We build small indoor positioning machines and need a brushless servo motor for their feed axes.
The amplifier, cable and bracket already exist, and the motor must suit them.

1. Volume is 800 a year. This is a premium product: smooth motion comes before price.
2. On the 48 V three-phase amplifier it must reach 3,820 rpm without load, and give 0.28 N m continuously and 1.0 N m at peak. The amplifier supplies 3 A continuously and limits itself to 10 A.
3. It must turn evenly at creeping speed, with no detents.
4. The coupling takes an 8 mm h6 shaft and needs 20 mm of it clear of the locating rim. It loads the shaft with 60 N across, 15 mm from the mounting face, and 30 N along it either way. Bearing life: 20,000 hours.
5. The bracket has a 25.4 mm locating bore, 3 mm deep, and four M4 screws on a 38.1 mm circle that reach 6 mm into the motor.
6. Room: 140 mm behind the mounting face, 56 mm square about the shaft, and 85 mm from the shaft axis to the top of the connector, which must point square to the shaft.
7. One cable carries power, earth and signals. Its plug is a round plastic type, shell size 17, 16 contacts.
8. The amplifier expects 2,000 counts a turn and an index as 5 V differential pairs, plus three on/off commutation signals.
9. A technician must be able to replace the position encoder without disturbing the rotor or retiming the motor.
10. It works in dry, dusty air at 0 to 40 °C. No sealing class is needed. The connector must be covered in transit, and the metal frame earthed.
11. Mass: 1.5 kg at most.
12. The maker is a motor shop with turning, milling, grinding, winding, bonding and balancing. Suppliers offer castings, forgings, extrusions, pressings, mouldings, sheet work, cut rubber, magnets and circuit boards.

# The design

## What the amplifier fixes

3,820 rpm is 400 rad/s, so 48 V allows a constant of 48 / 400 = 0.12 V s/rad at most, which is also 0.12 N m/A. But that would leave nothing for seal drag, and every 0.01 N m of drag would cost about 23 rpm. Coils of 45 turns would give 0.116, too near the limit for a constant that is itself an estimate.

So each coil has 43 turns, for 0.111. At 400 rad/s that takes 44.4 V. The 3.6 V left can drive 1.1 A through the hot winding's 3.3 ohm, which makes 0.12 N m: several times the drag I expect from seals, grease and iron. Peak torque takes 1.0 / 0.111 = 9.0 A and continuous torque 2.5 A. Both lie inside the amplifier's limits. The constant must still be measured on a first motor: below 0.10 the peak would need more than 10 A, and from 0.12 up the speed is out of reach. Either way the turns must change.

## Smooth at creep, and what it costs

| Choice | Alternative | Why it loses |
|---|---|---|
| Winding in a smooth bore | Coils on iron teeth | Needs less magnet, but the teeth attract the poles and make detents |
| Samarium cobalt magnets | Ferrite, about 0.4 T against 1.05 T | Needs 2.6 times the turns in the same space, so 6.9 times the resistance and the loss |
| Separate Hall sensors for commutation | Commutation tracks on the encoder | Every encoder change would need retiming |
| One fixed and one sliding bearing | Both fixed | Length errors and heat would load the balls |
| Housing split level with the encoder | One deep pot | The wired connector must be threaded in, and the encoder is hard to reach |

Six saddle coils lie in two layers, each 1.5 mm thick. Each has 43 turns of 0.475 mm wire. Between two terminals, 344 conductors in 0.56 T, 50 mm long at 16.5 mm radius, would give 0.159 N m/A. I allow 0.7 of that for the spread of the coils and the angle between phases, which leaves 0.111. Four coils in series hold about 24 m of wire, or 2.4 ohm.

The magnets are 28 mm across and the iron's bore is 37 mm. That wide gap is the price of having no teeth. The ring of iron is 4.46 mm thick and carries at most 0.56 × 25.9 / 2 / 4.46 = 1.6 T. It is built of 144 laminations, 50.4 mm in all.

## Getting the heat out

At 2.5 A and a hot resistance of 3.3 ohm the copper loses about 21 W. Grooves lengthen the body's outline from 203 to about 300 mm and leave at least 1.7 mm of wall round the stator. At 10 W/m²K the body's sides alone, 0.024 m², would run about 88 K above the air. The housing and the bracket must take their share.

## A rotor that stays together

Four loaf magnets sit on the flats of a 15.875 mm square steel hub. At 400 rad/s each 38 g magnet pulls outward with 0.038 × 0.0105 × 400² = 64 N, or 0.08 MPa on its glue. A bonded 0.2 mm stainless sleeve backs up the glue and leaves a running gap of 0.46 mm. Brass rings at both ends locate the magnets and offer metal to drill for balance. The hub is pressed over a 12 mm knurl on the shaft.

## Shaft loads and bearings

The bearing centres are 81.1 mm apart and the side load acts 18.1 mm beyond the front one. So the front bearing carries 60 × 99.2 / 81.1 = 73 N and the rear one 13 N. The shaft's loaded end is weakest at the notch of its circlip groove, 7.6 mm across: 60 N × 14.4 mm gives 20 MPa in bending, before the notch raises it about threefold.

Two sealed 608 bearings suit the 8 mm shaft. With 30 N of outward thrust on top of 35 N of preload, the front one sees an equivalent load of about 170 N. From a 3.3 kN rating that gives about 32,000 hours at full speed.

Shoulders, shims and circlips fix the front bearing both ways. The rear outer ring slides in its seat, and a wave washer in a 1.4 mm gap presses it forward.

## Two sensors, so that service needs no timing

Three Hall latches, 60° apart, read a four-pole ring on the rotor. Their board is pinned to the rear plate. A post on the stator's potting enters a window in the same plate with 0.1 mm of play each way, which is 0.3° at 17.8 mm radius. The pin adds about as much, so the timing is built in.

The encoder sits behind the rear plate. Its disc has 500 lines, hence 2,000 counts. The code wheel stops on a shaft shoulder, which sets a gap of 1.8 mm; the optical modules work from 1 to 2.5 mm.

## Fifteen leads out sideways

Three phases, one earth, nine signals and two 5 V supply leads use 15 of the 16 contacts. The receptacle stands on a tower, square to the shaft. Phase leads are 20 AWG and pass a 10 A plug; signal leads are 28 AWG. The Hall leads pass through a silicone grommet to the encoder board, and one plug takes all signals up to the receptacle. Earth goes to a lug on the housing floor, then through the bare faces where the frame's pieces meet.

## Materials and processes at 800 a year

| Pieces | Material | Process and what it asks |
|---|---|---|
| Body | Aluminium 6063-T6 | Extruded, about 63 m a year; sawn, bored, tapped |
| Front and rear plates | Aluminium 6061-T6 | Turned from square bar for true seats, then milled |
| Laminations | Steel M270-35A | Stamped: 115,200 a year |
| Liner | PET film | Cut and rolled with a lap |
| Coils, potting | Copper, epoxy | Wound, pressed to saddles, potted on a mandrel |
| Shaft | Stainless steel 303 | Turned; seats ground |
| Rotor hub, sensor hub | Steel 11SMnPb30 | Square bar sawn and turned; round bar turned |
| Sleeve, balance rings | Stainless steel 304, brass C360 | Thin tube cut off; bar turned |
| Housing base and cover | Aluminium 6061-T6 | Milled, with 6.5 mm radii in the pockets' corners; a casting tool is hard to repay and the fits need cutting anyway |
| Encoder base and cover | PC | Moulded, for thin snap arms with barbs |
| Code wheel hub | Aluminium 6061-T6 | Turned |
| Boards, gasket | FR4, NBR rubber | Etched and placed; die cut |

Magnets, bearings, clips, optical modules, code disc, receptacle, plugs, screws and the soft transit cap are bought.

## Building it and getting back in

The rear plate, with its Hall board, goes on the body first. The stator follows from the front, its post finding the window. The rotor, already in the front plate, is guided in between centres so that the magnets cannot pull it against the winding.

The housing base, encoder and wired receptacle go on in the open. The housing cover then slides past the receptacle. For service, four cover screws and two flange screws come out, the other two flange screws are slackened, and the cover slides off; the encoder's own cover unsnaps. Rotor and Hall board stay put.

## Check against the brief

| Target | Verdict |
|---|---|
| 800 a year, premium | Processes chosen for it; not costed |
| 3,820 rpm | Not shown yet: takes 44.4 V of the 48 V, and the rest covers drag, but the constant is an estimate. To be tested |
| 0.28 N m continuous | Open: the body alone would reach 128 °C in 40 °C air. To be worked out with the bracket, then tested on it |
| 1.0 N m peak | To be tested: 9.0 A calculated; limit 10 A |
| No detents | No teeth to cause them; evenness to be tested |
| Shaft loads | Side and outward loads met: 73 N at the front bearing, rated 3.3 kN; about 60 MPa at the groove's notch, where 303 endures some 240 MPa. 30 N inward is carried, but can shift the rotor, see below |
| 20,000 hours | 32,000 calculated; grease life to be worked out from the bearings' temperature, and tested |
| Shaft and bracket | Met: 8 h6, 24.4 mm beyond the rim (20 needed), 2 mm pilot for a 3 mm bore, 7 mm of full M4 thread for 6 mm of screw |
| Room | Met: 126.2 mm long of 140, 50.8 mm square of 56, 75.9 mm to the cap's top of 85 |
| Cable and signals | Size 17, 16 contacts; 2,000 counts, index, three Hall lines. The Hall latches and the driver for the 5 V pairs aren't in the model yet and must be added to their boards; the cable's pin order is to be asked of the buyer |
| Encoder service | Met: two plugs, three screws and a set screw free it; the Hall board keeps the timing |
| Dust, transit cover | Sealed bearings, gasket and cap fitted; dust to be tested |
| Earth | Path provided; resistance to be tested |
| 1.5 kg | Estimated at 1.3 kg; to be weighed |

Weak spots still open:

- The PET liner limits the winding to about 120 °C, although wire and resin are class H. The continuous rating depends on a bracket that draws heat: the buyer must give its size, and the liner must be polyimide if the sum still passes 120 °C.
- An inward push above the preload, 15 to 35 N, can shift the rotor by about 0.2 mm. The encoder gap tolerates that. Whether the feed axis does, the buyer must say; if not, the washer must be stiffer and the bearing life worked out anew.
- The sensor hub hides the rear balance ring. That ring must be drilled before the hub goes on; afterwards only the front ring can be corrected. The build order still balances after it, and must change.
- A locked rotor would draw 48 / 2.4 = 20 A, so the motor relies on the amplifier's limit. Yet even 3 A, lasting, makes 30 W in the winding, not 21 W: the amplifier must be set to 2.5 A, if the buyer agrees, or the winding needs a heat sensor.
- There is no shaft seal beyond the bearing's own. If dust gets past it in the test, one must be added.

design.py (build123d, millimetres) builds the pieces and their assembly, and ends with product, the parts list, where each made piece names the folder of its shop programs. Its other words: bodies: what moves as one, the first standing still; joins: how the copies of a body hold; joints: a tree, each at 0 in the pose drawn; flexible: thin and springy; cables: drawn only; order: each copy with the way it comes from, and how far; show: about six seconds of the product at work; in_place: wound, tied or threaded where it sits; yearly: how many are made in a year; spec: the ratings, loads, sizes and flows of such a product; drives: what moves each axis; tolerances: datums, sizes and fits that matter, by piece. Part 1 of 2:

FILE: design.py
"""Slotless four-pole brushless servo motor, 50.8 mm frame, with Hall sensors, an optical encoder and one round receptacle.

The shaft lies along +x, and x = 0 is the rear end of the body. Each piece is built about its own z axis.
"""
import math

from build123d import *


# Threads: pitch, clearance hole
PITCH = {2: 0.4, 2.5: 0.45, 3: 0.5, 4: 0.7}
CLEAR = {2: 2.4, 2.5: 2.9, 3: 3.4}
TAP_LEAD = 2.2  # pitches at a tap's tip that cut no full thread
LEAD_IN = 0.3
FIT = 0.02  # mean play of an h7 spigot in its H7 register

# Body
SIDE, BODY_L, BODY_CORNER_R = 50.8, 79, 0.5
HALF = AXIS_Z = SIDE / 2
BAND, FIN_IN, FIN_OUT, RIB = 8.9, 13.5, 15.9, 20.8  # edges of band, fin and corner rib, from the middle of a face
BAND_DEPTH, FIN_IN_DEPTH, FIN_OUT_DEPTH, RIB_DEPTH = 2.3, 4.3, 6.2, 1.2  # the grooves follow a round core
FIN_DRAFT, TIP_R, ROOT_R = 0.25, 0.4, 0.8
STATOR_BORE, REAR_BORE = 46, 45
CORNER = 21.4  # corner screws, from the axis
CORNER_THREAD_L, CORNER_DRILL_L = 8.5, 10.5

# End plates
PLATE_T, PLATE_CORNER_R = 5.6, 1.5
RELIEF_EDGE, RELIEF_DEPTH, RELIEF_R, REAR_RELIEF_CHAMFER = 17, 2.8, 4.4, 1.2
PILOT_D, PILOT_H = 25.4, 2
MOUNT_PCD = 38.1  # four M4 in front, four M3 behind
MOUNT_THREAD_L, MOUNT_DRILL_L = 7, 9.6  # full thread 1.75 d; blind, so that no screw reaches the winding
MOUNT_TAP_L = MOUNT_THREAD_L + TAP_LEAD * PITCH[4]
FRONT_SPIGOT_H, LIP_D, FRONT_SEAT_Z = 5, 18, 6
REAR_SPIGOT_H, DISH_D, DISH_Z, REAR_PILOT_D, REAR_HOLE_D = 5.5, 42.6, 3.9, 16, 10
FRONT_SEAT_D, REAR_SEAT_D = 22.007, 22.014  # the middles of H6 and G6: the rear ring slides with 0.007 to 0.03 of play
LEAD_R, LEAD_HOLE_D = 16.5, 8  # the Hall leads' way, which passes their plug
GROMMET_L, GROMMET_GRIP = 13, 0.9  # it lines rear plate and floor, and the encoder's base stops it
PHASE_WIRE_D, SIGNAL_WIRE_D, LINK_D = 1.4, 0.8, 0.8  # 20 AWG and 28 AWG in PTFE, and the coils' own wire in a sleeve

# Bearings 608 and what locates them
BEARING_ID, BEARING_OD, BEARING_W, INNER_RING_OD, OUTER_RING_ID = 8, 22, 7, 12.5, 17.6
BALL_D, BALL_PCD, SEAL_T = 4, 15, 0.8
BORE_GROOVE_D, BORE_GROOVE_W, BORE_CLIP_T = 23, 1.1, 1  # DIN 472
SHAFT_GROOVE_D, SHAFT_GROOVE_W, SHAFT_CLIP_T = 7.6, 0.9, 0.8  # DIN 471
SHIM_OD, SHIM_T, BORE_SHIM_T, END_PLAY = 12, 0.3, 0.2, 0.04  # both shims are chosen in steps of 0.05
WAVE_OD, WAVE_ID, WAVE_T, WAVE_GAP, WAVE_SQUEEZE = 21.6, 17, 0.25, 1.4, 0.2
LENGTH_TOL = 0.05  # on body, shaft and both seats: with the bearings' widths and play the washer's gap is 1.2 to 2, and it presses with 35 to 15 N
FRONT_BEARING_X = BODY_L + FRONT_SEAT_Z - BEARING_W
REAR_BEARING_X = DISH_Z - BEARING_W
REAR_SEAT_Z = WAVE_GAP - REAR_BEARING_X
BORE_GROOVE_Z = FRONT_SEAT_Z - BEARING_W - BORE_SHIM_T - END_PLAY - BORE_CLIP_T

# Stator
# A coil is three layers, of 15, 14 and 14 turns of 0.475 wire, in 0.56 T: 0.111 V s/rad and 2.4 ohm between terminals.
LAM_OD, LAM_ID, LAM_T, LAM_COUNT, STACK_X = 45.92, 37, 0.35, 144, 15.5
STACK_L = LAM_T * LAM_COUNT
STATOR_MID = STACK_X + STACK_L / 2
LINER_T, LINER_L, LINER_LAP, LINER_PLAY = 0.1, 56, 30, 0.02  # its ends overlap by 30 degrees
LINER_OUTER_R = LAM_ID / 2 - LINER_PLAY - 1.5 * LINER_T
LINER_INNER_R = LINER_OUTER_R - LINER_T / 2 - LINER_PLAY
WINDING_BORE, POTTING_OD, POTTING_L, POTTING_COLLAR_D, POTTING_LEAD_IN, MOULD_PIN_D = 29.5, 36.3, 65, 44.4, 0.8, 1
COIL_L, COIL_T, COIL_W, COIL_SPAN, COIL_SLOPE = 63, 1.5, 8.8, 116, 24
INNER_COIL_R, OUTER_COIL_R = 15, 16.6
INNER_COILS, OUTER_COILS = (60, 180, 300), (0, 120, 240)
TAIL_ANGLE, TAIL_R, TAIL_Z = 6, 19.2, 1.4 - COIL_L / 2

# The potting's post, which holds the phase socket and keys the stator to the rear plate
POST_R, POST_ANGLE, POST_END_X, POST_LEAD_IN = 17.8, -10, -8, 0.4
POST, POST_WINDOW, PHASE_SOCKET = (5.8, 11.6, 2.7), (6.2, 11.8, 2.8), (4.6, 10.4, 2.1)  # width, length, corner radius
PHASE_SOCKET_X, PHASE_SOCKET_L, PHASE_PLUG_L, PHASE_PITCH = -3, 10, 8, 3
PHASE_CAVITY, PHASE_CAVITY_L = (3, 8.2, 1.4), 5

# Rotor
HUB_SQUARE, HUB_CORNER_R, HUB_BORE = 15.875, 0.4, 11  # 5/8 inch square bar
MAGNET_OD, POLES, MAGNET_PLAY, BOND = 28, 4, 0.1, 0.05  # flush with the balance rings, so that the sleeve slides over both on its glue
SLEEVE_OD, SLEEVE_T = 28.575, 0.2  # 1 1/8 inch tube
RING_OD, RING_BORE, RING_T, RING_PRESS = 28, 15, 3, 0.05
HUB_X, HUB_L = STACK_X - RING_T, STACK_L + 2 * RING_T
SLEEVE_L = HUB_L - 1
SENSOR_X, SENSOR_OD, SENSOR_ID, SENSOR_T = 7.6, 28, 20, 2.5
SENSOR_HUB_BORE, SENSOR_FLANGE_T, SENSOR_NECK_D = 10, 1.5, 15

# Shaft
SHAFT_D, SHAFT_TIP_X, TIP_CHAMFER = 8, 111, 0.6
JOURNAL_D, COLLAR_D, HUB_SLIP, HUB_LEAD_IN, SENSOR_PRESS, CENTRE_DEPTH = 8.005, 12.4, 0.03, 0.45, 0.02, 2
KNURL_X, KNURL_L, KNURL_PRESS = 52, 12, 0.08  # carries the rotor hub's torque
STUB_D, STUB_L, WHEEL_SHOULDER_D, FLAT_DEPTH, FLAT_L = 6.35, 15, 7.8, 0.4, 6  # the encoder's end
COLLAR_X = HUB_X + HUB_L
SHAFT_CLIP_X = FRONT_BEARING_X + BEARING_W + SHIM_T
SHAFT_GROOVE_X = SHAFT_CLIP_X + SHAFT_CLIP_T - SHAFT_GROOVE_W

# Hall board
# The sensors lie on the axes of three coils, where the voltages between the terminals pass zero, so the board is pinned and needs no timing.
PCB_T = 1.6
HALL_OD, HALL_ID, HALL_SCREW_R, HALL_SCREW_HOLE, HALL_THREAD_L, HALL_DRILL_L = 42.3, 22.6, 17.5, 2.7, 6, 7.2
DOWEL_D, DOWEL_L, DOWEL_PRESS, DOWEL_ANGLE, DOWEL_DEPTH, DOWEL_PLAY = 2.5, 6, 0.02, 25, 4.4, 0.2
HALL_RELIEF_W, HALL_RELIEF_DEPTH, HALL_RELIEF_ARC = 9.2, 0.6, 64  # room in the rear plate under the board's copper
HALL_NOTCH = (7, 12.8, 2)
HALL_SENSOR_R, HALL_SENSORS = 13.8, (120, 180, 240)
HALL_PADS, HALL_PAD_HOLE = [(-17.2, 2.6), (-18.5, 1.3), (-17.2, 0), (-18.5, -1.3), (-17.2, -2.6)], 0.6

# Housing
BASE_T, COVER_T, EDGE_CHAMFER = 11.4, 24, 0.3
TOWER_HALF, TOWER_TOP, TOWER_R, SHOULDER_R, HOUSING_CORNER_R = 20.3, 60.5, 2.4, 4, 1
FLOOR_T, BACK_T = 4.8, 2.4
ROOM_HALF, ROOM_FLAT, TOWER_ROOM_HALF, ROOM_TOP, ROOM_R, ROOM_KNEE_R = 23, 14, 17.4, 50.5, 6.5, 5
LIP_W, LIP_H, LIP_PLAY, REBATE_H = 1.1, 1.5, 0.1, 1.7
FLOOR_WINDOW, FLOOR_LEAD_D = (7, 12.8, 3.3), 9.5  # for the stator's post and for the grommet
CSK_D, CSK_HEAD_D, CBORE_D, CBORE_H = 6.9, 6.72, 6, 3.4  # ISO 10642 and ISO 4762 heads
COVER_THREAD_L, COVER_DRILL_L = 6.5, 8.5
EARTH_AT = (10.7, 30.7)
LUG_T, LUG_L, TOOTHED_T = 0.8, 10, 0.4
SEAM_X, FLOOR_X = -PLATE_T - BASE_T, -PLATE_T - FLOOR_T

# Receptacle: circular plastic connector, shell size 17
SOCKET_X, FLANGE, FLANGE_T, FLANGE_R, FLANGE_EDGE_R, FLANGE_HOLES, FLANGE_HOLE_D = -23.6, 36, 2.4, 4, 0.5, 28.6, 3.2
BARREL_D, BARREL_H, BARREL_BORE, SHELL_D, SHELL_H, PANEL_HOLE_D = 26.7, 10.7, 21.5, 23.8, 14.2, 24.6
FLANGE_THREAD_L, FLANGE_DRILL_L = 6.5, 8
GASKET_OD, GASKET_ID, GASKET_T, RECESS_D, RECESS_H = 29.6, 24, 1, 32, 0.8  # squeezed 20% when the flange seats
CONTACT_PITCH, CONTACT_ROWS, CAVITY_D, PIN_D, RETAINER = 3.96, (2, 4, 4, 4, 2), 2.6, 1.57, (3.3, -4, 0)
CAP_OD, CAP_H, CAP_R, DIMPLE_D, DIMPLE_H = 28.4, 13, 3, 9, 0.2
CAP_GRIP = 0.6
FLANGE_Z = AXIS_Z + TOWER_TOP

# Encoder, heights from the housing's floor
ENC_R, ENC_TOP, ENC_WALL, ENC_PCD, ENC_SCREWS = 15, 26.5, 1.5, 20.9, (30, 150, 270)
DRAFT, ARM_DRAFT, SHUT_OFF, ENC_FILLET, ENC_SPIGOT_FILLET = 1, 0.6, 3.5, 0.6, 0.4
ENC_SPIGOT_H, ENC_HOLE_D, ENC_COLLAR_D, ENC_BOSS_D, ENC_BOARD_Z = 1.5, 8.8, 11.2, 5.4, 3
LIMITER_D, LIMITER_PROUD, LIMITER_PRESS = 3.6, 0.1, 0.04  # brass sleeves in the bosses bear the board's screws
PEG_D, PEG_HOLE_D, PEG_ANGLE = 2, 2.1, 330  # keys the base to the floor and the board to the base
ARM_Y, ARM_W, ARM_ROOT, ARM_TIP, ARM_LAND, ARM_GAP = 7.5, 5, 1.3, 1.1, 0.4, 0.2
BARB, BARB_H, BARB_PLAY, WINDOW_W = 0.85, 3.6, 0.2, 3
STOP_W, STOP_T, STOP_H = 8, 1.3, 3
ENC_COVER_TOP, ENC_COVER_H, DOME_D, DOME_H, NOTCH_H, RIM_CHAMFER = 17.5, 10.4, 19, 16.2, 3.4, 0.4
ENC_BOARD_R, ENC_BOARD_TOP = 13.2, 25.2
OPTIC_AT, INDEX_AT = (11, 90), (9, 210)  # radius of the track and angle; each module lies along its radius, with the emitter toward the shaft
OPTIC_SIZE, OPTIC_GAP = (5.1, 4, 1.6), 1.8  # the modules work from 1 to 2.5
DISC_OD, DISC_ID, DISC_T = 25.4, 9.5, 0.2
WHEEL_FLANGE_D, WHEEL_FLANGE_T, WHEEL_HUB_D, WHEEL_SPIGOT_H, SET_SCREW_Z, SET_SCREW_L = 25, 1.2, 13.6, 0.8, 4, 4
HALL_HEADER, SIGNAL_HEADER, HEADER_Y = (5, 7.6), (11, -4.5), 21.4  # ways, x
HEADER_PITCH, HEADER_D, HEADER_H, HEADER_SLOT, PLUG_H, PLUG_GRIP = 1, 2.9, 4.25, 1.8, 6.3, 0.04  # JST SH
ENC_BOARD_FACE = ENC_BOARD_Z + PCB_T
DISC_Z = ENC_BOARD_FACE + OPTIC_SIZE[2] + OPTIC_GAP
WHEEL_H = STUB_L - DISC_Z - DISC_T
SHAFT_END_X = FLOOR_X - STUB_L
WHEEL_X = FLOOR_X - DISC_Z - DISC_T + WHEEL_SPIGOT_H


def polar(r, degrees):
    return r * math.cos(math.radians(degrees)), r * math.sin(math.radians(degrees))


def turned(x, y, degrees):
    return tuple(a + b for a, b in zip(polar(x, degrees), polar(y, degrees + 90)))


def oblong(size, r=0, angle=0):
    """The corners of a rounded rectangle that lies across the ray at this angle, r from the axis."""
    width, length, corner_r = size
    return [(*turned(r + x * width / 2, y * length / 2, angle), corner_r) for x, y in ((1, -1), (1, 1), (-1, 1), (-1, -1))]


def from_behind(points):
    return [(-x, y) for x, y in points]


def mirrored(corners):
    """A right half, from the bottom up, closed by its mirror image."""
    return corners + [(-x, y, r) for x, y, r in reversed(corners)]


FRONT_CORNERS = [(CORNER, CORNER), (-CORNER, -CORNER)]
REAR_CORNERS = from_behind(FRONT_CORNERS)
MOUNT_HOLES = [polar(MOUNT_PCD / 2, a) for a in (45, 135, 225, 315)]
HALL_SCREWS, DOWEL_AT = [polar(HALL_SCREW_R, a) for a in (90, 270)], polar(HALL_SCREW_R, DOWEL_ANGLE)
POST_ANGLE_BEHIND = 180 - POST_ANGLE
FLOOR_OPENING = oblong(FLOOR_WINDOW, POST_R, POST_ANGLE_BEHIND)
PEG_AT = polar(ENC_PCD / 2, PEG_ANGLE)
ENC_HOLES = [polar(ENC_PCD / 2, a) for a in ENC_SCREWS]
FLANGE_SCREWS = [(x * FLANGE_HOLES / 2, y * FLANGE_HOLES / 2) for x in (1, -1) for y in (1, -1)]
CONTACTS = [((row - 2) * CONTACT_PITCH, (k - (n - 1) / 2) * CONTACT_PITCH) for row, n in enumerate(CONTACT_ROWS) for k in range(n)]

# Outlines as corners (x, y, radius), counter-clockwise
GROOVES = [(HALF, BAND, TIP_R), (HALF - BAND_DEPTH, BAND + FIN_DRAFT, ROOT_R), (HALF - FIN_IN_DEPTH, FIN_IN - FIN_DRAFT, ROOT_R), (HALF, FIN_IN, TIP_R),
           (HALF, FIN_OUT, TIP_R), (HALF - FIN_OUT_DEPTH, FIN_OUT + FIN_DRAFT, ROOT_R), (HALF - RIB_DEPTH, RIB, ROOT_R), (HALF, RIB, TIP_R)]
QUARTER = GROOVES + [(HALF, HALF, BODY_CORNER_R)] + [(y, x, r) for x, y, r in reversed(GROOVES)]
BODY_OUTLINE = [(c * x - s * y, s * x + c * y, r) for c, s in ((1, 0), (0, 1), (-1, 0), (0, -1)) for x, y, r in QUARTER]
HOUSING_OUTLINE = mirrored([(HALF, -HALF, HOUSING_CORNER_R), (HALF, HALF, HOUSING_CORNER_R), (TOWER_HALF, HALF, SHOULDER_R), (TOWER_HALF, TOWER_TOP, TOWER_R)])
ROOM_OUTLINE = mirrored([(ROOM_FLAT, -ROOM_HALF, ROOM_R), (ROOM_HALF, -ROOM_FLAT, ROOM_R), (ROOM_HALF, ROOM_FLAT, ROOM_R),
                         (TOWER_ROOM_HALF, ROOM_FLAT + ROOM_HALF - TOWER_ROOM_HALF, ROOM_KNEE_R), (TOWER_ROOM_HALF, ROOM_TOP, ROOM_R)])
ALL_CORNERS = FRONT_CORNERS + REAR_CORNERS
ON_FLOOR = (Align.CENTER, Align.CENTER, Align.MIN)


def rounded(corners, grow=0):
    """The sketch of an outline with a radius at each corner."""
    with BuildSketch() as sketch:
        Polygon(*[corner[:2] for corner in corners], align=None)
        for radius in {corner[2] for corner in corners} - {0}:
            fillet([sketch.vertices().sort_by_distance((x, y, 0))[0] for x, y, r in corners if r == radius], radius)
        if grow:
            offset(amount=grow)
    return sketch.sketch


def tombstone(r, top, corner_r):
    """The encoder's outline: round about the shaft, square above it."""
    with BuildSketch() as sketch:
        with BuildLine():
            Polyline((r, 0), (r, top), (-r, top), (-r, 0))
            CenterArc((0, 0), r, 180, 180)
        make_face()
        fillet(sketch.vertices().group_by(Axis.Y)[-1], corner_r)
    return sketch.sketch


def step(d, z0, z1, mode=Mode.ADD):
    """A turned diameter from z0 to z1."""
    with Locations((0, 0, (z0 + z1) / 2)):
        Cylinder(d / 2, abs(z1 - z0), mode=mode)


def bore(d, z0, z1):
    step(d, z0, z1, Mode.SUBTRACT)


def rims(part, *places):
    """The circular edges at (diameter, z)."""
    circles = part.edges().filter_by(GeomType.CIRCLE)
    return [e for e in circles for d, z in places if abs(2 * e.radius - d) < 1e-4 and abs(e.arc_center.Z - z) < 1e-4]


def tapped(size, thread_l, drill_l):
    """A blind tapped hole at each current location."""
    CounterBoreHole((size - PITCH[size]) / 2, size / 2, thread_l, drill_l)


# ---- Frame ----

def make_body():
    with BuildPart() as body:
        extrude(rounded(BODY_OUTLINE), BODY_L)
        bore(REAR_BORE, 0, STACK_X)
        bore(STATOR_BORE, STACK_X, BODY_L)
        chamfer(rims(body, (REAR_BORE, 0), (STATOR_BORE, BODY_L)), LEAD_IN)
        for end, corners in ((Plane.XY.offset(BODY_L), FRONT_CORNERS), (Plane((0, 0, 0), (-1, 0, 0), (0, 0, -1)), REAR_CORNERS)):
            with Locations(end), Locations(*corners):
                tapped(3, CORNER_THREAD_L, CORNER_DRILL_L)
    return body.part


def plate_blank(corners):
    """The square of an end plate, with two corners let down for the screw heads."""
    with BuildPart() as blank:
        with BuildSketch():
            RectangleRounded(SIDE, SIDE, PLATE_CORNER_R)
        extrude(amount=PLATE_T)
        with BuildSketch(Plane.XY.offset(PLATE_T)):
            with Locations(*[(x / CORNER * (RELIEF_EDGE + HALF), y / CORNER * (RELIEF_EDGE + HALF)) for x, y in corners]):
                RectangleRounded(SIDE, SIDE, RELIEF_R)
        extrude(amount=-RELIEF_DEPTH, mode=Mode.SUBTRACT)
        with Locations(*corners):
            Hole(CLEAR[3] / 2)
    return blank.part


def make_front_plate():
    with BuildPart() as plate:
        add(plate_blank(FRONT_CORNERS))
        step(PILOT_D, PLATE_T, PLATE_T + PILOT_H)
        step(STATOR_BORE - FIT, -FRONT_SPIGOT_H, 0)
        bore(FRONT_SEAT_D, -FRONT_SPIGOT_H, FRONT_SEAT_Z)
        bore(LIP_D, FRONT_SEAT_Z, PLATE_T + PILOT_H)
        bore(BORE_GROOVE_D, BORE_GROOVE_Z, BORE_GROOVE_Z + BORE_GROOVE_W)
        chamfer(rims(plate, (PILOT_D, PLATE_T + PILOT_H), (STATOR_BORE - FIT, -FRONT_SPIGOT_H), (FRONT_SEAT_D, -FRONT_SPIGOT_H)), LEAD_IN)
        with Locations(Plane.XY.offset(PLATE_T)), Locations(*MOUNT_HOLES):
            tapped(4, MOUNT_TAP_L, MOUNT_DRILL_L)
    return plate.part


def make_rear_plate():
    with BuildPart() as plate:
        add(plate_blank(REAR_CORNERS))
        top = plate.edges().group_by(Axis.Z)[-1]
        chamfer([e for e in top if max(abs(e.center().X), abs(e.center().Y)) < HALF - PLATE_CORNER_R], REAR_RELIEF_CHAMFER)
        step(REAR_PILOT_D - FIT, PLATE_T, PLATE_T + PILOT_H)
        step(REAR_BORE - FIT, -REAR_SPIGOT_H, 0)
        bore(DISH_D, -REAR_SPIGOT_H, -DISH_Z)
        bore(REAR_SEAT_D, -DISH_Z, REAR_SEAT_Z)
        bore(REAR_HOLE_D, REAR_SEAT_Z, PLATE_T + PILOT_H)
        with BuildSketch(Plane.XY.offset(-DISH_Z)):
            SlotArc(Edge.make_circle(LEAD_R, start_angle=-HALL_RELIEF_ARC, end_angle=HALL_RELIEF_ARC), HALL_RELIEF_W)
        extrude(amount=HALL_RELIEF_DEPTH, mode=Mode.SUBTRACT)
        with Locations((LEAD_R, 0)):
            Hole(LEAD_HOLE_D / 2)
        chamfer(rims(plate, (REAR_PILOT_D - FIT, PLATE_T + PILOT_H), (REAR_BORE - FIT, -REAR_SPIGOT_H), (DISH_D, -REAR_SPIGOT_H),
                     (REAR_SEAT_D, -DISH_Z), (LEAD_HOLE_D, HALL_RELIEF_DEPTH - DISH_Z)), LEAD_IN)
        extrude(rounded(oblong(POST_WINDOW, POST_R, POST_ANGLE_BEHIND)), PLATE_T, both=True, mode=Mode.SUBTRACT)
        with Locations(*MOUNT_HOLES):
            Hole(3 / 2)
        with Locations(Plane((0, 0, -DISH_Z), (-1, 0, 0), (0, 0, -1))):  # the Hall board's seat
            with Locations(*HALL_SCREWS):
                tapped(2.5, HALL_THREAD_L, HALL_DRILL_L)
            with Locations(DOWEL_AT):
                CounterBoreHole(DOWEL_D / 2 - 0.1, (DOWEL_D - DOWEL_PRESS) / 2, DOWEL_DEPTH, DOWEL_DEPTH + 1)
    return plate.part


# ---- Stator ----

def make_lamination():
    with BuildPart() as lamination:
        with BuildSketch():
            Circle(LAM_OD / 2)
            Circle(LAM_ID / 2, mode=Mode.SUBTRACT)
        extrude(amount=LAM_T)
    return lamination.part


def make_liner():
    """Rolled in two half turns; the second is tighter, and runs on inside the first."""
    with BuildPart() as liner:
        with BuildSketch():
            with BuildLine():
                first = CenterArc((0, LINER_T / 2), LINER_OUTER_R + LINER_T / 2, 0, 180)
                flat = PolarLine(first @ 1, LINER_T, -90)
                JernArc(flat @ 1, (0, -1), LINER_INNER_R + LINER_T / 2, 180 + LINER_LAP)
            trace(line_width=LINER_T)
        extrude(amount=LINER_L / 2, both=True)
    return liner.part


def saddle_coil(r):
    """A hexagonal coil on a cylinder, with its start and end tails led outward. The 43 turns are drawn as one bundle"""
    def hexagon(half_w, half_l, radius):
        shoulder = half_l - half_w * math.tan(math.radians(COIL_SLOPE))
        return rounded([(0, -half_l, radius), (half_w, -shoulder, radius), (half_w, shoulder, radius), (0, half_l, radius), (-half_w, shoulder, radius), (-half_w, -shoulder, radius)])

    mid_r = r + COIL_T / 2
    window = mid_r * math.sin(math.radians(COIL_SPAN / 2) - COIL_W / r)
    with BuildPart() as coil:
        with BuildSketch(Plane.XZ.rotated((0, 0, -COIL_SPAN / 2))):
            with Locations((mid_r, 0)):
                Rectangle(COIL_T, COIL_L + 2)
        revolve(axis=Axis.Z, revolution_arc=COIL_SPAN)
        extrude(Plane.YZ * hexagon(mid_r, COIL_L / 2 + 0.3, 4), HALF, mode=Mode.INTERSECT)
        extrude(Plane.YZ * hexagon(window, COIL_L / 2 - COIL_W / math.cos(math.radians(COIL_SLOPE)), 2), HALF, mode=Mode.SUBTRACT)
        with BuildSketch(*[Plane.YZ.rotated((0, 0, angle)).offset(mid_r) for angle in (-TAIL_ANGLE, TAIL_ANGLE)]):
            with Locations((0, TAIL_Z)):
                Circle(LINK_D / 2)
        extrude(amount=TAIL_R - mid_r)
    return coil.part


def make_inner_coil():
    return saddle_coil(INNER_COIL_R)


def make_outer_coil():
    return saddle_coil(OUTER_COIL_R)


def make_potting():
    """Its collar buries the tails, splices and star point, and its post the phase leads and their socket. The wires' own room in it is left off"""
    coils = (make_inner_coil(), INNER_COIL_R, INNER_COILS), (make_outer_coil(), OUTER_COIL_R, OUTER_COILS)
    with BuildPart() as potting:
        step(POTTING_COLLAR_D, -POTTING_L / 2, -STACK_L / 2)
        bore(LAM_ID, -LINER_L / 2, -STACK_L / 2)  # the liner's end
        step(POTTING_OD, -POTTING_L / 2, POTTING_L / 2)
        Hole(WINDING_BORE / 2)
        chamfer(rims(potting, (WINDING_BORE, POTTING_L / 2), (POTTING_COLLAR_D, -POTTING_L / 2)), POTTING_LEAD_IN)
        post_end = Plane.XY.offset(POST_END_X - STATOR_MID)
        extrude(post_end * rounded(oblong(POST, POST_R, POST_ANGLE)), STATOR_MID - POTTING_L / 2 - POST_END_X)
        chamfer(potting.edges().group_by(Axis.Z)[0], POST_LEAD_IN)
        extrude(post_end * rounded(oblong(PHASE_SOCKET, POST_R, POST_ANGLE), FIT), PHASE_SOCKET_X - POST_END_X, mode=Mode.SUBTRACT)
        for coil, r, angles in coils:
            with PolarLocations(0, len(angles), angles[0]):
                add(coil, mode=Mode.SUBTRACT)
            with PolarLocations(r + COIL_T / 2, len(angles), angles[0]):  # each coil's nose stands on a pin of the mould
                bore(MOULD_PIN_D, COIL_L / 2 - 1, POTTING_L / 2)
    return potting.part


def phase_key(grow=0):
    """Round on one side only, so that the plug fits one way."""
    return rounded([(x, y, r if x > 0 else LEAD_IN) for x, y, r in oblong(PHASE_CAVITY)], grow)


def make_phase_socket():
    with BuildPart() as socket:
        extrude(rounded(oblong(PHASE_SOCKET)), PHASE_SOCKET_L)
        chamfer(socket.edges().group_by(Axis.Z)[-1], LEAD_IN)
        extrude(Plane.XY.offset(PHASE_SOCKET_L) * phase_key(), -PHASE_CAVITY_L, mode=Mode.SUBTRACT)
    return socket.part


def make_phase_plug():
    with BuildPart() as part:
        extrude(phase_key(PLUG_GRIP / 2), 0.2 - PHASE_CAVITY_L)
        chamfer(part.edges().group_by(Axis.Z)[0], LEAD_IN)
        extrude(rounded(oblong(PHASE_SOCKET)), PHASE_PLUG_L)
    return part.part


# ---- Rotor ----

# Diameters from the encoder's end to the tip: (diameter, from x, to x)
SHAFT_STEPS = [
    (STUB_D - FIT, SHAFT_END_X, WHEEL_X),
    (WHEEL_SHOULDER_D, WHEEL_X, REAR_BEARING_X - 0.5),  # the code wheel stops here, which sets its gap
    (JOURNAL_D, REAR_BEARING_X - 0.5, DISH_Z),
    (SENSOR_HUB_BORE + SENSOR_PRESS, DISH_Z, HUB_X + 1),
    (HUB_BORE - HUB_SLIP, HUB_X + 1, KNURL_X),
    (HUB_BORE + KNURL_PRESS, KNURL_X, KNURL_X + KNURL_L),  # the knurl is drawn smooth, over its ground crests
    (HUB_BORE - HUB_SLIP, KNURL_X + KNURL_L, COLLAR_X),
    (COLLAR_D, COLLAR_X, FRONT_BEARING_X),
    (JOURNAL_D, FRONT_BEARING_X, SHAFT_GROOVE_X),
    (SHAFT_D - 0.005, SHAFT_GROOVE_X, SHAFT_TIP_X),  # 8 h6
]


def make_shaft():
    with BuildPart() as shaft:
        for d, start, end in SHAFT_STEPS:
            step(d, start, end)
        stub, _, journal, sensor_seat, hub_guide = (place[:2] for place in SHAFT_STEPS[:5])
        chamfer(rims(shaft, stub, sensor_seat), LEAD_IN)
        chamfer(rims(shaft, journal), 0.1)
        chamfer(rims(shaft, hub_guide), HUB_LEAD_IN)
        chamfer(shaft.edges().sort_by(Axis.Z)[-1], TIP_CHAMFER)
        with BuildSketch(Plane.XY.offset(SHAFT_GROOVE_X)):
            Circle(COLLAR_D / 2)
            Circle(SHAFT_GROOVE_D / 2, mode=Mode.SUBTRACT)
        extrude(amount=SHAFT_GROOVE_W, mode=Mode.SUBTRACT)
        with Locations((0, STUB_D / 2 - FLAT_DEPTH, SHAFT_END_X)):  # flat for the code wheel's set screw
            Box(STUB_D, STUB_D, FLAT_L, align=(Align.CENTER, Align.MIN, Align.MIN), mode=Mode.SUBTRACT)
        with Locations(Pos(0, 0, SHAFT_END_X), Pos(0, 0, SHAFT_TIP_X) * Rot(X=180)):  # centre holes
            Cone(CENTRE_DEPTH * math.tan(math.radians(30)), 0, CENTRE_DEPTH, align=ON_FLOOR, mode=Mode.SUBTRACT)
    return shaft.part


def make_rotor_hub():
    with BuildPart() as hub:
        step(RING_BORE + RING_PRESS, 0, HUB_L)
        with BuildSketch(Plane.XY.offset(RING_T)):  # a flat for each magnet
            RectangleRounded(HUB_SQUARE, HUB_SQUARE, HUB_CORNER_R)
        extrude(amount=STACK_L)
        Hole(HUB_BORE / 2)
        chamfer(hub.edges().group_by(Axis.Z)[0] + hub.edges().group_by(Axis.Z)[-1], LEAD_IN)
    return hub.part


def make_rotor_magnet():
    """A loaf with a flat base and mitred sides: four close round the hub's square and locate each other."""
    base = HUB_SQUARE / 2 + BOND
    with BuildPart() as magnet:
        with BuildSketch():
            Circle(MAGNET_OD / 2)
            Polygon((base, MAGNET_PLAY - base), (MAGNET_OD, MAGNET_PLAY - MAGNET_OD), (MAGNET_OD, MAGNET_OD - MAGNET_PLAY), (base, base - MAGNET_PLAY), align=None, mode=Mode.INTERSECT)
        extrude(amount=STACK_L / 2 - 2 * BOND, both=True)
        chamfer(magnet.edges().filter_by(Axis.Z).group_by(Axis.X)[1], LEAD_IN)
    return magnet.part


def make_rotor_sleeve():
    return plain_ring(SLEEVE_OD, SLEEVE_OD - 2 * SLEEVE_T, SLEEVE_L)


def make_balance_ring():
    """The holes that are drilled in it to balance each rotor are left off"""
    with BuildPart() as ring:
        step(RING_OD, 0, RING_T)
        Hole(RING_BORE / 2)
        chamfer(ring.edges().filter_by(GeomType.CIRCLE), LEAD_IN)
    return ring.part


def make_sensor_hub():
    with BuildPart() as hub:
        step(SENSOR_ID - 2 * BOND, 0, SENSOR_T)
        step(SENSOR_OD, SENSOR_T, SENSOR_T + SENSOR_FLANGE_T)
        step(SENSOR_NECK_D, SENSOR_T, HUB_X - SENSOR_X)
        Hole(SENSOR_HUB_BORE / 2)
        chamfer(hub.edges().group_by(Axis.Z)[0] + hub.edges().group_by(Axis.Z)[-1], LEAD_IN)
    return hub.part


def plain_ring(od, bore_d, t, edge=0):
    with BuildPart() as ring:
        step(od, 0, t)
        Hole(bore_d / 2)
        if edge:
            chamfer(ring.edges().filter_by(GeomType.CIRCLE), edge)
    return ring.part


def make_sensor_magnet():
    return plain_ring(SENSOR_OD, SENSOR_ID, SENSOR_T, 0.2)


# ---- Bearings and their clips ----

def make_bearing_inner():
    with BuildPart() as ring:
        add(plain_ring(INNER_RING_OD, BEARING_ID, BEARING_W, LEAD_IN))
        with Locations((0, 0, BEARING_W / 2)):
            Torus(BALL_PCD / 2, BALL_D / 2 + 0.02, mode=Mode.SUBTRACT)
    return ring.part


def make_bearing_outer():
    """The outer ring with its two seals; the seven balls in their cage are drawn as one ring"""
    with BuildPart() as ring:
        add(plain_ring(BEARING_OD, OUTER_RING_ID, BEARING_W, LEAD_IN))
        with Locations((0, 0, LEAD_IN + 0.1), (0, 0, BEARING_W - LEAD_IN - 0.1 - SEAL_T)):
            add(plain_ring(OUTER_RING_ID + 1, INNER_RING_OD + 0.4, SEAL_T))
        with Locations((0, 0, BEARING_W / 2)):
            Torus(BALL_PCD / 2, BALL_D / 2)
    return ring.part


def make_shim():
    return plain_ring(SHIM_OD, SHAFT_D + 0.05, SHIM_T)


def make_bore_shim():
    return plain_ring(BEARING_OD - 0.1, LIP_D, BORE_SHIM_T)


def make_bore_circlip():
    width, lug_r, lug_angle, gap = 2.5, 1.9, 24, 5
    with BuildPart() as clip:
        with BuildSketch():
            Circle(BORE_GROOVE_D / 2)
            with Locations((0.5, 0)):
                Circle(BORE_GROOVE_D / 2 - width + 0.5, mode=Mode.SUBTRACT)
            Rectangle(BORE_GROOVE_D, gap, align=(Align.MIN, Align.CENTER), mode=Mode.SUBTRACT)
            with Locations(*[polar(BORE_GROOVE_D / 2 - lug_r - 0.3, a) for a in (lug_angle, -lug_angle)]):
                Circle(lug_r)
                Circle(1, mode=Mode.SUBTRACT)
        extrude(amount=BORE_CLIP_T)
    return clip.part


def make_shaft_circlip():
    width, lug_r, lug_angle, gap = 1.5, 1.4, 22, 1.6
    with BuildPart() as clip:
        with BuildSketch():
            with Locations((-0.3, 0)):
                Circle(SHAFT_GROOVE_D / 2 + width - 0.3)
            with Locations(*[polar(SHAFT_GROOVE_D / 2 + lug_r + 0.2, a) for a in (lug_angle, -lug_angle)]):
                Circle(lug_r)
                Circle(0.6, mode=Mode.SUBTRACT)
            Circle(SHAFT_GROOVE_D / 2, mode=Mode.SUBTRACT)
            Rectangle(SHAFT_D, gap, align=(Align.MIN, Align.CENTER), mode=Mode.SUBTRACT)
        extrude(amount=SHAFT_CLIP_T)
    return clip.part


def make_wave_washer():
    """Three waves, drawn a little higher than their gap: they press the rear bearing's outer ring."""
    rise = (WAVE_GAP + WAVE_SQUEEZE - WAVE_T) / 2
    edges = [Edge.make_spline([Vector(*polar(d / 2, a), rise * (1 + math.cos(math.radians(3 * a)))) for a in range(0, 360, 10)], periodic=True) for d in (WAVE_ID, WAVE_OD)]
    with BuildPart() as washer:
        add(Solid.extrude(Face.make_surface_from_curves(*edges), (0, 0, WAVE_T)))
    return washer.part


# ---- Hall board ----

def make_hall_board():
    with BuildPart() as board:
        with BuildSketch():
            Circle(HALL_OD / 2)
            Circle(HALL_ID / 2, mode=Mode.SUBTRACT)
            width, length, corner_r = HALL_NOTCH
            with PolarLocations(POST_R + width / 2, 1, POST_ANGLE):  # way for the stator's post
                RectangleRounded(2 * width, length, corner_r, mode=Mode.SUBTRACT)
            with Locations(*HALL_SCREWS):
                Circle(HALL_SCREW_HOLE / 2, mode=Mode.SUBTRACT)
            with Locations(DOWEL_AT):
                Circle((DOWEL_D + DOWEL_PLAY) / 2, mode=Mode.SUBTRACT)
            with Locations(*HALL_PADS):
                Circle(HALL_PAD_HOLE / 2, mode=Mode.SUBTRACT)
        extrude(amount=PCB_T)
    return board.part


def make_dowel():
    with BuildPart() as dowel:
        step(DOWEL_D, 0, DOWEL_L)
        chamfer(dowel.edges().filter_by(GeomType.CIRCLE), 0.2)
    return dowel.part


def make_grommet():
    """Its five ways lie in line with the board's pads, and take the pull off the solder. They are drawn as the leads stretch them."""
    with BuildPart() as grommet:
        step(LEAD_HOLE_D + GROMMET_GRIP, 0, GROMMET_L)
        fillet(grommet.edges().filter_by(GeomType.CIRCLE), 0.7)
        with Locations((-LEAD_R, 0)), Locations(*from_behind(HALL_PADS)):
            Hole(SIGNAL_WIRE_D / 2)
    return grommet.part


# ---- Housing ----

def tower_top(z):
    """The tower's top face, with its origin on the receptacle's axis."""
    return Plane((0, TOWER_TOP, z), (1, 0, 0), (0, 1, 0))


def make_housing_base():
    with BuildPart() as base:
        extrude(rounded(HOUSING_OUTLINE), BASE_T)
        chamfer(base.edges().group_by(Axis.Z)[0] + base.edges().group_by(Axis.Z)[-1], EDGE_CHAMFER)
        extrude(Plane.XY.offset(BASE_T) * rounded(ROOM_OUTLINE, LIP_W), LIP_H)
        extrude(Plane.XY.offset(FLOOR_T) * rounded(ROOM_OUTLINE), BASE_T, mode=Mode.SUBTRACT)
        with Locations(Plane.XY.offset(FLOOR_T)):
            Hole(REAR_PILOT_D / 2)
            with Locations(*MOUNT_HOLES):
                CounterSinkHole(CLEAR[3] / 2, CSK_D / 2, counter_sink_angle=90)
            with Locations(PEG_AT):
                Hole(PEG_HOLE_D / 2)
            with Locations(*ENC_HOLES):
                Hole(2 / 2)
            with Locations(EARTH_AT):
                Hole(3 / 2)
            with Locations((LEAD_R, 0)):
                Hole(FLOOR_LEAD_D / 2)
        chamfer(rims(base, *[(d, z) for d in (REAR_PILOT_D, FLOOR_LEAD_D) for z in (0, FLOOR_T)]), LEAD_IN)
        extrude(rounded(FLOOR_OPENING), FLOOR_T, mode=Mode.SUBTRACT)
        chamfer(base.edges(Select.LAST).filter_by(Plane.XY), LEAD_IN)
        with Locations(Plane.XY.offset(BASE_T)), Locations(*ALL_CORNERS):
            tapped(3, COVER_THREAD_L, COVER_DRILL_L)
        with Locations(tower_top(-PLATE_T - SOCKET_X)):
            CounterBoreHole(PANEL_HOLE_D / 2, RECESS_D / 2, RECESS_H, TOWER_TOP - ROOM_TOP + 1)
            with Locations(*[(x, y) for x, y in FLANGE_SCREWS if y > 0]):
                tapped(2.5, FLANGE_THREAD_L, FLANGE_DRILL_L)
    return base.part


def make_housing_cover():
    with BuildPart() as cover:
        extrude(rounded(HOUSING_OUTLINE), COVER_T)
        chamfer(cover.edges().group_by(Axis.Z)[0] + cover.edges().group_by(Axis.Z)[-1], EDGE_CHAMFER)
        extrude(rounded(ROOM_OUTLINE), COVER_T - BACK_T, mode=Mode.SUBTRACT)
        extrude(rounded(ROOM_OUTLINE, LIP_W + LIP_PLAY), REBATE_H, mode=Mode.SUBTRACT)
        with Locations(Plane.XY.offset(COVER_T)), Locations(*ALL_CORNERS):
            CounterBoreHole(CLEAR[3] / 2, CBORE_D / 2, CBORE_H)
        for d, depth in ((PANEL_HOLE_D, TOWER_TOP - ROOM_TOP + 1), (RECESS_D, RECESS_H)):  # open to the seam: the cover slides on past the wired receptacle
            with BuildSketch(tower_top(SEAM_X - SOCKET_X)):
                Circle(d / 2)
                Rectangle(d, d, align=(Align.CENTER, Align.MIN))
            extrude(amount=-depth, mode=Mode.SUBTRACT)
        with Locations(tower_top(SEAM_X - SOCKET_X)):
            with Locations(*[(x, y) for x, y in FLANGE_SCREWS if y < 0]):
                tapped(2.5, FLANGE_THREAD_L, FLANGE_DRILL_L)
    return cover.part


# ---- Encoder ----

SLOPE, ARM_SLOPE, SHUT_OFF_SLOPE = (math.tan(math.radians(angle)) for angle in (DRAFT, ARM_DRAFT, SHUT_OFF))
BARB_Z = ENC_WALL + ENC_COVER_H + BARB_PLAY
ARM_IN = ENC_R + ARM_GAP


def under_barb():
    """The window and the room under a barb: the steel that forms the barb rises here."""
    with BuildPart() as room:
        for z, width in ((0, WINDOW_W), (BARB_Z, 2 * BARB)):
            with BuildSketch(Plane.XY.offset(z)):
                with Locations((ARM_IN - z * ARM_SLOPE, ARM_Y)):
                    Rectangle(width, ARM_W - 2 * z * SHUT_OFF_SLOPE, align=(Align.MAX, Align.CENTER))
        loft()
        mirror(about=Plane.YZ)
    return room.part


def make_encoder_base():
    neck = ARM_IN - BARB_Z * ARM_SLOPE
    arm = [(ARM_IN, 0), (ARM_IN + ARM_ROOT, 0), (neck + ARM_TIP, BARB_Z + BARB_H), (neck + ARM_TIP - ARM_LAND, BARB_Z + BARB_H),  # the ramp runs across the tip
           (neck - BARB, BARB_Z + 0.4), (neck - BARB, BARB_Z), (neck, BARB_Z)]
    with BuildPart() as snap:
        with BuildSketch(Plane.XZ.offset(-ARM_Y)):
            Polygon(*arm, align=None)
        extrude(amount=ARM_W / 2, both=True)
        with BuildSketch():
            with Locations((ARM_IN, ARM_Y)):
                Rectangle(ARM_W, ARM_W)
        extrude(amount=BARB_Z + BARB_H, taper=SHUT_OFF, mode=Mode.INTERSECT)
    with BuildPart() as base:
        with BuildSketch():
            add(tombstone(ENC_R, ENC_TOP, 2))
            with Locations((0, ARM_Y)):
                RectangleRounded(2 * (ARM_IN + ARM_ROOT + 1), ARM_W + 3, 1)
            with Locations((0, -ENC_R)):
                RectangleRounded(STOP_W + 1, 2 * (ARM_GAP + STOP_T + 0.3), 0.5)
        extrude(amount=ENC_WALL)
        with Locations((0, HEADER_Y, ENC_WALL)):  # rib under the headers
            Box(2 * ENC_BOARD_R - 4, 1, ENC_BOARD_Z - ENC_WALL, align=ON_FLOOR)
        Cone(ENC_COLLAR_D / 2 + ENC_BOARD_Z * SLOPE, ENC_COLLAR_D / 2 - PCB_T * SLOPE, ENC_BOARD_FACE, align=ON_FLOOR)  # centres the board
        chamfer(base.edges().sort_by(Axis.Z)[-1], LEAD_IN)
        with Locations(*ENC_HOLES):
            step(ENC_BOSS_D, ENC_WALL, ENC_BOARD_Z - LIMITER_PROUD)
        with Locations(PEG_AT):
            step(PEG_D, -ENC_SPIGOT_H, ENC_BOARD_FACE)
        chamfer(rims(base, (PEG_D, -ENC_SPIGOT_H), (PEG_D, ENC_BOARD_FACE)), LEAD_IN)
        floor = base.faces().sort_by(SortBy.AREA).filter_by_position(Axis.Z, ENC_WALL, ENC_WALL)[-1]
        fillet([edge for root in floor.inner_wires() for edge in root.edges()], ENC_FILLET)
        with Locations((0, -ARM_IN - STOP_T / 2, ENC_WALL)):  # stop for the cover
            Box(STOP_W, STOP_T, STOP_H - ENC_WALL, align=ON_FLOOR)
        add(snap.part)
        mirror(snap.part, Plane.YZ)
        arm_roots = base.edges().filter_by(Axis.Y).filter_by_position(Axis.Z, ENC_WALL, ENC_WALL)
        fillet([edge for edge in arm_roots if ARM_IN < abs(edge.center().X) < ARM_IN + ARM_ROOT], ENC_FILLET)
        add(under_barb(), mode=Mode.SUBTRACT)
        step(REAR_PILOT_D - 0.1, -ENC_SPIGOT_H, 0)
        bore(REAR_PILOT_D - 2 * ENC_WALL, -ENC_SPIGOT_H, 0)
        chamfer(rims(base, (REAR_PILOT_D - 0.1, -ENC_SPIGOT_H)), LEAD_IN)
        fillet(rims(base, (REAR_PILOT_D - 0.1, 0), (REAR_PILOT_D - 2 * ENC_WALL, 0)), ENC_SPIGOT_FILLET)
        Cone(ENC_HOLE_D / 2, ENC_HOLE_D / 2 + ENC_BOARD_FACE * SLOPE, ENC_BOARD_FACE, align=ON_FLOOR, mode=Mode.SUBTRACT)
        with Locations(*ENC_HOLES):
            Hole(LIMITER_D / 2)
    return base.part


def make_compression_limiter():
    """Its knurl is drawn smooth"""
    return plain_ring(LIMITER_D + LIMITER_PRESS, CLEAR[2], ENC_BOARD_Z, 0.1)


def cover_form(inset):
    """The outside of the encoder's cover, or with an inset the room in it."""
    with BuildPart() as form:
        extrude(tombstone(ENC_R - inset, ENC_COVER_TOP - inset, 2.5 - inset), ENC_COVER_H - inset, taper=DRAFT)
        if inset:  # outside, this edge stays square for the barbs
            fillet(form.edges().group_by(Axis.Z)[-1], ENC_FILLET)
        with BuildSketch(Plane.XY.offset(ENC_COVER_H - inset)):
            Circle(DOME_D / 2 - inset)
        extrude(amount=DOME_H - ENC_COVER_H, taper=DRAFT)
        fillet(form.edges().group_by(Axis.Z)[-1], ENC_WALL + ENC_FILLET - inset)
        fillet(rims(form, (DOME_D - 2 * inset, ENC_COVER_H - inset)), ENC_FILLET + inset)
    return form.part


def cover_notch(length):
    """The board passes here under the cover's end wall."""
    with BuildPart() as notch:
        with BuildSketch(Plane.XZ.offset(2 * ENC_WALL - ENC_COVER_TOP)) as opening:
            Trapezoid(2 * (ENC_R - ENC_WALL) + 0.2, NOTCH_H, 90 - SHUT_OFF, align=(Align.CENTER, Align.MIN))
            fillet(opening.vertices().group_by(Axis.Y)[-1], ENC_FILLET / 2)
        extrude(amount=-length)
    return notch.part


def make_encoder_cover():
    with BuildPart() as cover:
        add(cover_form(0))
        add(cover_form(ENC_WALL), mode=Mode.SUBTRACT)
        chamfer(cover.edges().group_by(Axis.Z)[0], RIM_CHAMFER)
        add(cover_notch(3 * ENC_WALL), mode=Mode.SUBTRACT)
    return cover.part


def make_encoder_board():
    with BuildPart() as board:
        extrude(tombstone(ENC_BOARD_R, ENC_BOARD_TOP, 1), PCB_T)
        Hole(ENC_COLLAR_D / 2 + 0.1)
        with Locations(*ENC_HOLES):
            Hole(CLEAR[2] / 2)
        with Locations(PEG_AT):
            Hole(PEG_HOLE_D / 2)
    return board.part


def make_optical_module():
    length, width, height = OPTIC_SIZE
    with BuildPart() as module:
        Box(length, width, height - 0.4, align=ON_FLOOR)
        with Locations((length / 4, 0, height - 1.1), (-length / 4, 0, height - 1.1)):  # lenses of detector and emitter
            Sphere(1.1, arc_size1=0, align=ON_FLOOR)
    return module.part


def make_code_wheel_hub():
    """Its flange backs the whole foil, keeps it flat, and shields it from the cover."""
    with BuildPart() as hub:
        step(DISC_ID - BOND, -WHEEL_SPIGOT_H, 0)
        step(WHEEL_FLANGE_D, 0, WHEEL_FLANGE_T)
        chamfer(rims(hub, (WHEEL_FLANGE_D, WHEEL_FLANGE_T)), LEAD_IN)
        step(WHEEL_HUB_D, 0, WHEEL_H)
        Hole(STUB_D / 2)
        chamfer(hub.edges().group_by(Axis.Z)[0] + hub.edges().group_by(Axis.Z)[-1], LEAD_IN)
        with BuildSketch(Plane.XZ):
            with Locations((0, SET_SCREW_Z)):
                Circle(3 / 2)
        extrude(amount=-WHEEL_HUB_D, mode=Mode.SUBTRACT)
    return hub.part


def make_code_disc():
    return plain_ring(DISC_OD, DISC_ID, DISC_T)  # its 500 etched lines and the index mark inside them are left off


def header(ways):
    """A top-entry header; its cavity lies off centre, so the plug fits one way."""
    with BuildPart() as part:
        Box((ways + 2) * HEADER_PITCH, HEADER_D, HEADER_H, align=ON_FLOOR)
        with Locations((0, 0.2, 1.3)):
            Box((ways + 0.6) * HEADER_PITCH, HEADER_SLOT, HEADER_H, align=ON_FLOOR, mode=Mode.SUBTRACT)
    return part.part


def plug(ways):
    with BuildPart() as part:
        with Locations((0, 0.2, 1.4)):
            Box((ways + 0.6) * HEADER_PITCH + PLUG_GRIP, HEADER_SLOT + PLUG_GRIP, PLUG_H - 1.4, align=ON_FLOOR)
        with Locations((0, 0, HEADER_H)):
            Box((ways + 2) * HEADER_PITCH, HEADER_D, PLUG_H - HEADER_H, align=ON_FLOOR)
    return part.part


def make_hall_header():
    return header(HALL_HEADER[0])


def make_signal_header():
    return header(SIGNAL_HEADER[0])


def make_hall_plug():
    return plug(HALL_HEADER[0])


def make_signal_plug():
    return plug(SIGNAL_HEADER[0])

# ---- Receptacle ----

def make_receptacle():
    """The threads for the plug's coupling ring and for a cable clamp are drawn smooth"""
    with BuildPart() as shell:
        with BuildSketch():
            RectangleRounded(FLANGE, FLANGE, FLANGE_R)
            with Locations(*FLANGE_SCREWS):
                Circle(FLANGE_HOLE_D / 2, mode=Mode.SUBTRACT)
        extrude(amount=FLANGE_T)
        fillet(shell.faces().sort_by(Axis.Z)[-1].outer_wire().edges(), FLANGE_EDGE_R)
        step(SHELL_D, -SHELL_H, 0)
        step(BARREL_D, FLANGE_T, FLANGE_T + BARREL_H)
        bore(BARREL_BORE, FLANGE_T, FLANGE_T + BARREL_H)
        chamfer(rims(shell, (SHELL_D, -SHELL_H), (BARREL_D, FLANGE_T + BARREL_H)), 0.6)
        with Locations((0, BARREL_BORE / 2, FLANGE_T)):  # key for the mating plug
            Box(2.4, 2, BARREL_H - 1, align=ON_FLOOR)
        with Locations(*CONTACTS):
            Hole(CAVITY_D / 2)
            bore(*RETAINER)
    return shell.part


def make_contact():
    with BuildPart() as contact:
        step(CAVITY_D, -SHELL_H, FLANGE_T)
        step(*RETAINER)  # the spring collar that locks it in its cavity
        step(PIN_D, FLANGE_T, FLANGE_T + BARREL_H - 2)
        chamfer(contact.edges().sort_by(Axis.Z)[-1], 0.5)
    return contact.part


def make_gasket():
    """Drawn free, a tenth into the flange and into the recess. It keeps dust out; the motor has no IP class."""
    return plain_ring(GASKET_OD, GASKET_ID, GASKET_T)


def make_cap():
    with BuildPart() as cap:
        step(CAP_OD, 0, CAP_H)
        fillet(cap.edges().sort_by(Axis.Z)[-1], CAP_R)
        dimple_r = (DIMPLE_D ** 2 / 4 + DIMPLE_H ** 2) / (2 * DIMPLE_H)
        with Locations((0, 0, CAP_H - DIMPLE_H + dimple_r)):
            Sphere(dimple_r, mode=Mode.SUBTRACT)
        bore(BARREL_D - CAP_GRIP, 0, BARREL_H + 0.1)
        fillet(cap.edges().group_by(Axis.Z)[0], 0.4)
    return cap.part


def make_earth_lug():
    eye_d, barrel_d, barrel_l = 6, 3, 4
    with BuildPart() as lug:
        with BuildSketch():
            Circle(eye_d / 2)
            Rectangle(LUG_L - 1, barrel_d - 1, align=(Align.MIN, Align.CENTER))
            Circle(3.2 / 2, mode=Mode.SUBTRACT)
        extrude(amount=LUG_T)
        with BuildSketch(Plane.YZ.offset(LUG_L)):
            with Locations((0, barrel_d / 2)):
                Circle(barrel_d / 2)
        extrude(amount=-barrel_l)
    return lug.part


def make_toothed_washer():
    """Pressed flat under the lug; its teeth bite into the housing."""
    with BuildPart() as washer:
        add(plain_ring(6, 3.2, TOOTHED_T))
        with PolarLocations(3, 9):
            Box(1.6, 0.5, TOOTHED_T, align=ON_FLOOR, mode=Mode.SUBTRACT)
    return washer.part


# ---- Screws ----

def shank(screw, size, length):
    step(size, -length, 0)
    chamfer(screw.edges().sort_by(Axis.Z)[0], 0.12 * size)


def hex_socket(across, z, depth):
    with BuildPart() as key:
        with BuildSketch(Plane.XY.offset(z)):
            RegularPolygon(across / 2, 6, major_radius=False)
        extrude(amount=-depth)
    return key.part


def pan_screw(size, length):
    """ISO 7045"""
    head_d, head_h, dome_r = {2: (4, 1.6, 3.2), 2.5: (5, 2.1, 4), 3: (5.6, 2.4, 5)}[size]
    with BuildPart() as screw:
        with BuildSketch(Plane.XZ) as head:
            with Locations((0, head_h - dome_r)):
                Circle(dome_r)
            Rectangle(head_d / 2, head_h + 1, align=(Align.MIN, Align.MIN), mode=Mode.INTERSECT)
            fillet(head.vertices().group_by(Axis.X)[-1].sort_by(Axis.Y)[-1], 0.3 * size)
        revolve(axis=Axis.Z)
        shank(screw, size, length)
        with BuildSketch(Plane.XZ, Plane.YZ):
            Polygon((-0.55 * size, head_h), (-0.15 * size, 0.25 * head_h), (0.15 * size, 0.25 * head_h), (0.55 * size, head_h), align=None)
        extrude(amount=0.12 * size, both=True, mode=Mode.SUBTRACT)
    return screw.part


def make_plate_screw():
    return pan_screw(3, 10)


def make_earth_screw():
    return pan_screw(3, 5)


def make_flange_screw():
    return pan_screw(2.5, 8)


def make_hall_screw():
    return pan_screw(2.5, 6)


def make_encoder_screw():
    return pan_screw(2, 8)


def make_base_screw():
    with BuildPart() as screw:
        shank(screw, 3, 10)
        Cone(3 / 2, CSK_HEAD_D / 2, (CSK_HEAD_D - 3) / 2, align=(Align.CENTER, Align.CENTER, Align.MAX))
        add(hex_socket(2, 0, 1.3), mode=Mode.SUBTRACT)
    return screw.part


def make_cover_screw():
    with BuildPart() as screw:
        shank(screw, 3, 25)
        step(5.5, 0, 3)
        chamfer(screw.edges().sort_by(Axis.Z)[-1], 0.25)
        add(hex_socket(2.5, 3, 1.6), mode=Mode.SUBTRACT)
    return screw.part


def make_set_screw():
    with BuildPart() as screw:
        shank(screw, 3, SET_SCREW_L)
        add(hex_socket(1.5, 0, 1.5), mode=Mode.SUBTRACT)
    return screw.part


# ---- Places ----

def forward(x):
    """On the motor's axis, with the piece's z toward the shaft's tip and its y up."""
    return Plane((x, 0, AXIS_Z), (0, 1, 0), (1, 0, 0)).location


def rearward(x):
    """On the motor's axis, with the piece's z toward the housing and its y up."""
    return Plane((x, 0, AXIS_Z), (0, -1, 0), (-1, 0, 0)).location


ON_ENCODER_BOARD = rearward(FLOOR_X - ENC_BOARD_FACE)
ON_WHEEL = rearward(FLOOR_X - DISC_Z - DISC_T)
ON_TOWER = Pos(SOCKET_X, 0, FLANGE_Z)
IN_POST = rearward(PHASE_SOCKET_X) * Rot(Z=POST_ANGLE_BEHIND) * Pos(POST_R, 0)
ON_LINES, ON_INDEX = (ON_ENCODER_BOARD * Rot(Z=angle) * Pos(r, 0) for r, angle in (OPTIC_AT, INDEX_AT))

if __name__ == "__main__":
    lamination, inner_coil, outer_coil, magnet = make_lamination(), make_inner_coil(), make_outer_coil(), make_rotor_magnet()
    balance_ring, bearing_inner, bearing_outer = make_balance_ring(), make_bearing_inner(), make_bearing_outer()
    limiter, module, contact = make_compression_limiter(), make_optical_module(), make_contact()
    plate_screw, hall_screw, base_screw, cover_screw = make_plate_screw(), make_hall_screw(), make_base_screw(), make_cover_screw()
    encoder_screw, flange_screw = make_encoder_screw(), make_flange_screw()
    assembly = Compound(children=[
        forward(0) * make_body(),  # Body-1
        forward(BODY_L) * make_front_plate(),  # Front plate-1
        rearward(0) * make_rear_plate(),  # Rear plate-1
        *[forward(BODY_L + PLATE_T - RELIEF_DEPTH) * Pos(*at) * plate_screw for at in FRONT_CORNERS],  # Plate screw, thread lock
        *[rearward(RELIEF_DEPTH - PLATE_T) * Pos(*at) * plate_screw for at in REAR_CORNERS],  # Plate screw, thread lock
        *[forward(STACK_X + k * LAM_T) * lamination for k in range(LAM_COUNT)],  # Stator lamination
        forward(STATOR_MID) * make_liner(),  # Liner-1
        *[forward(STATOR_MID) * Rot(Z=a) * outer_coil for a in OUTER_COILS],  # Outer stator coil
        *[forward(STATOR_MID) * Rot(Z=a) * inner_coil for a in INNER_COILS],  # Inner stator coil
        forward(STATOR_MID) * make_potting(),  # Stator potting-1
        IN_POST * make_phase_socket(),  # Phase socket-1
        IN_POST * Pos(0, 0, PHASE_SOCKET_L) * make_phase_plug(),  # Phase plug-1
        forward(0) * make_shaft(),  # Shaft-1
        forward(HUB_X) * make_rotor_hub(),  # Rotor hub-1
        *[forward(STATOR_MID) * Rot(Z=k * 360 / POLES) * magnet for k in range(POLES)],  # Rotor magnet
        *[forward(x) * balance_ring for x in (COLLAR_X - RING_T, HUB_X)],  # Balance ring
        forward(STATOR_MID - SLEEVE_L / 2) * make_rotor_sleeve(),  # Rotor sleeve-1
        forward(SENSOR_X) * make_sensor_hub(),  # Sensor hub-1
        forward(SENSOR_X) * make_sensor_magnet(),  # Sensor magnet-1
        *[forward(x) * bearing_inner for x in (FRONT_BEARING_X, REAR_BEARING_X)],  # Bearing inner ring
        *[forward(x) * bearing_outer for x in (FRONT_BEARING_X, REAR_BEARING_X)],  # Bearing outer ring
        forward(FRONT_BEARING_X - BORE_SHIM_T) * make_bore_shim(),  # Bore shim-1
        forward(BODY_L + BORE_GROOVE_Z) * make_bore_circlip(),  # Bore circlip-1
        forward(SHAFT_CLIP_X - SHIM_T) * make_shim(),  # Shim-1
        forward(SHAFT_CLIP_X) * make_shaft_circlip(),  # Shaft circlip-1
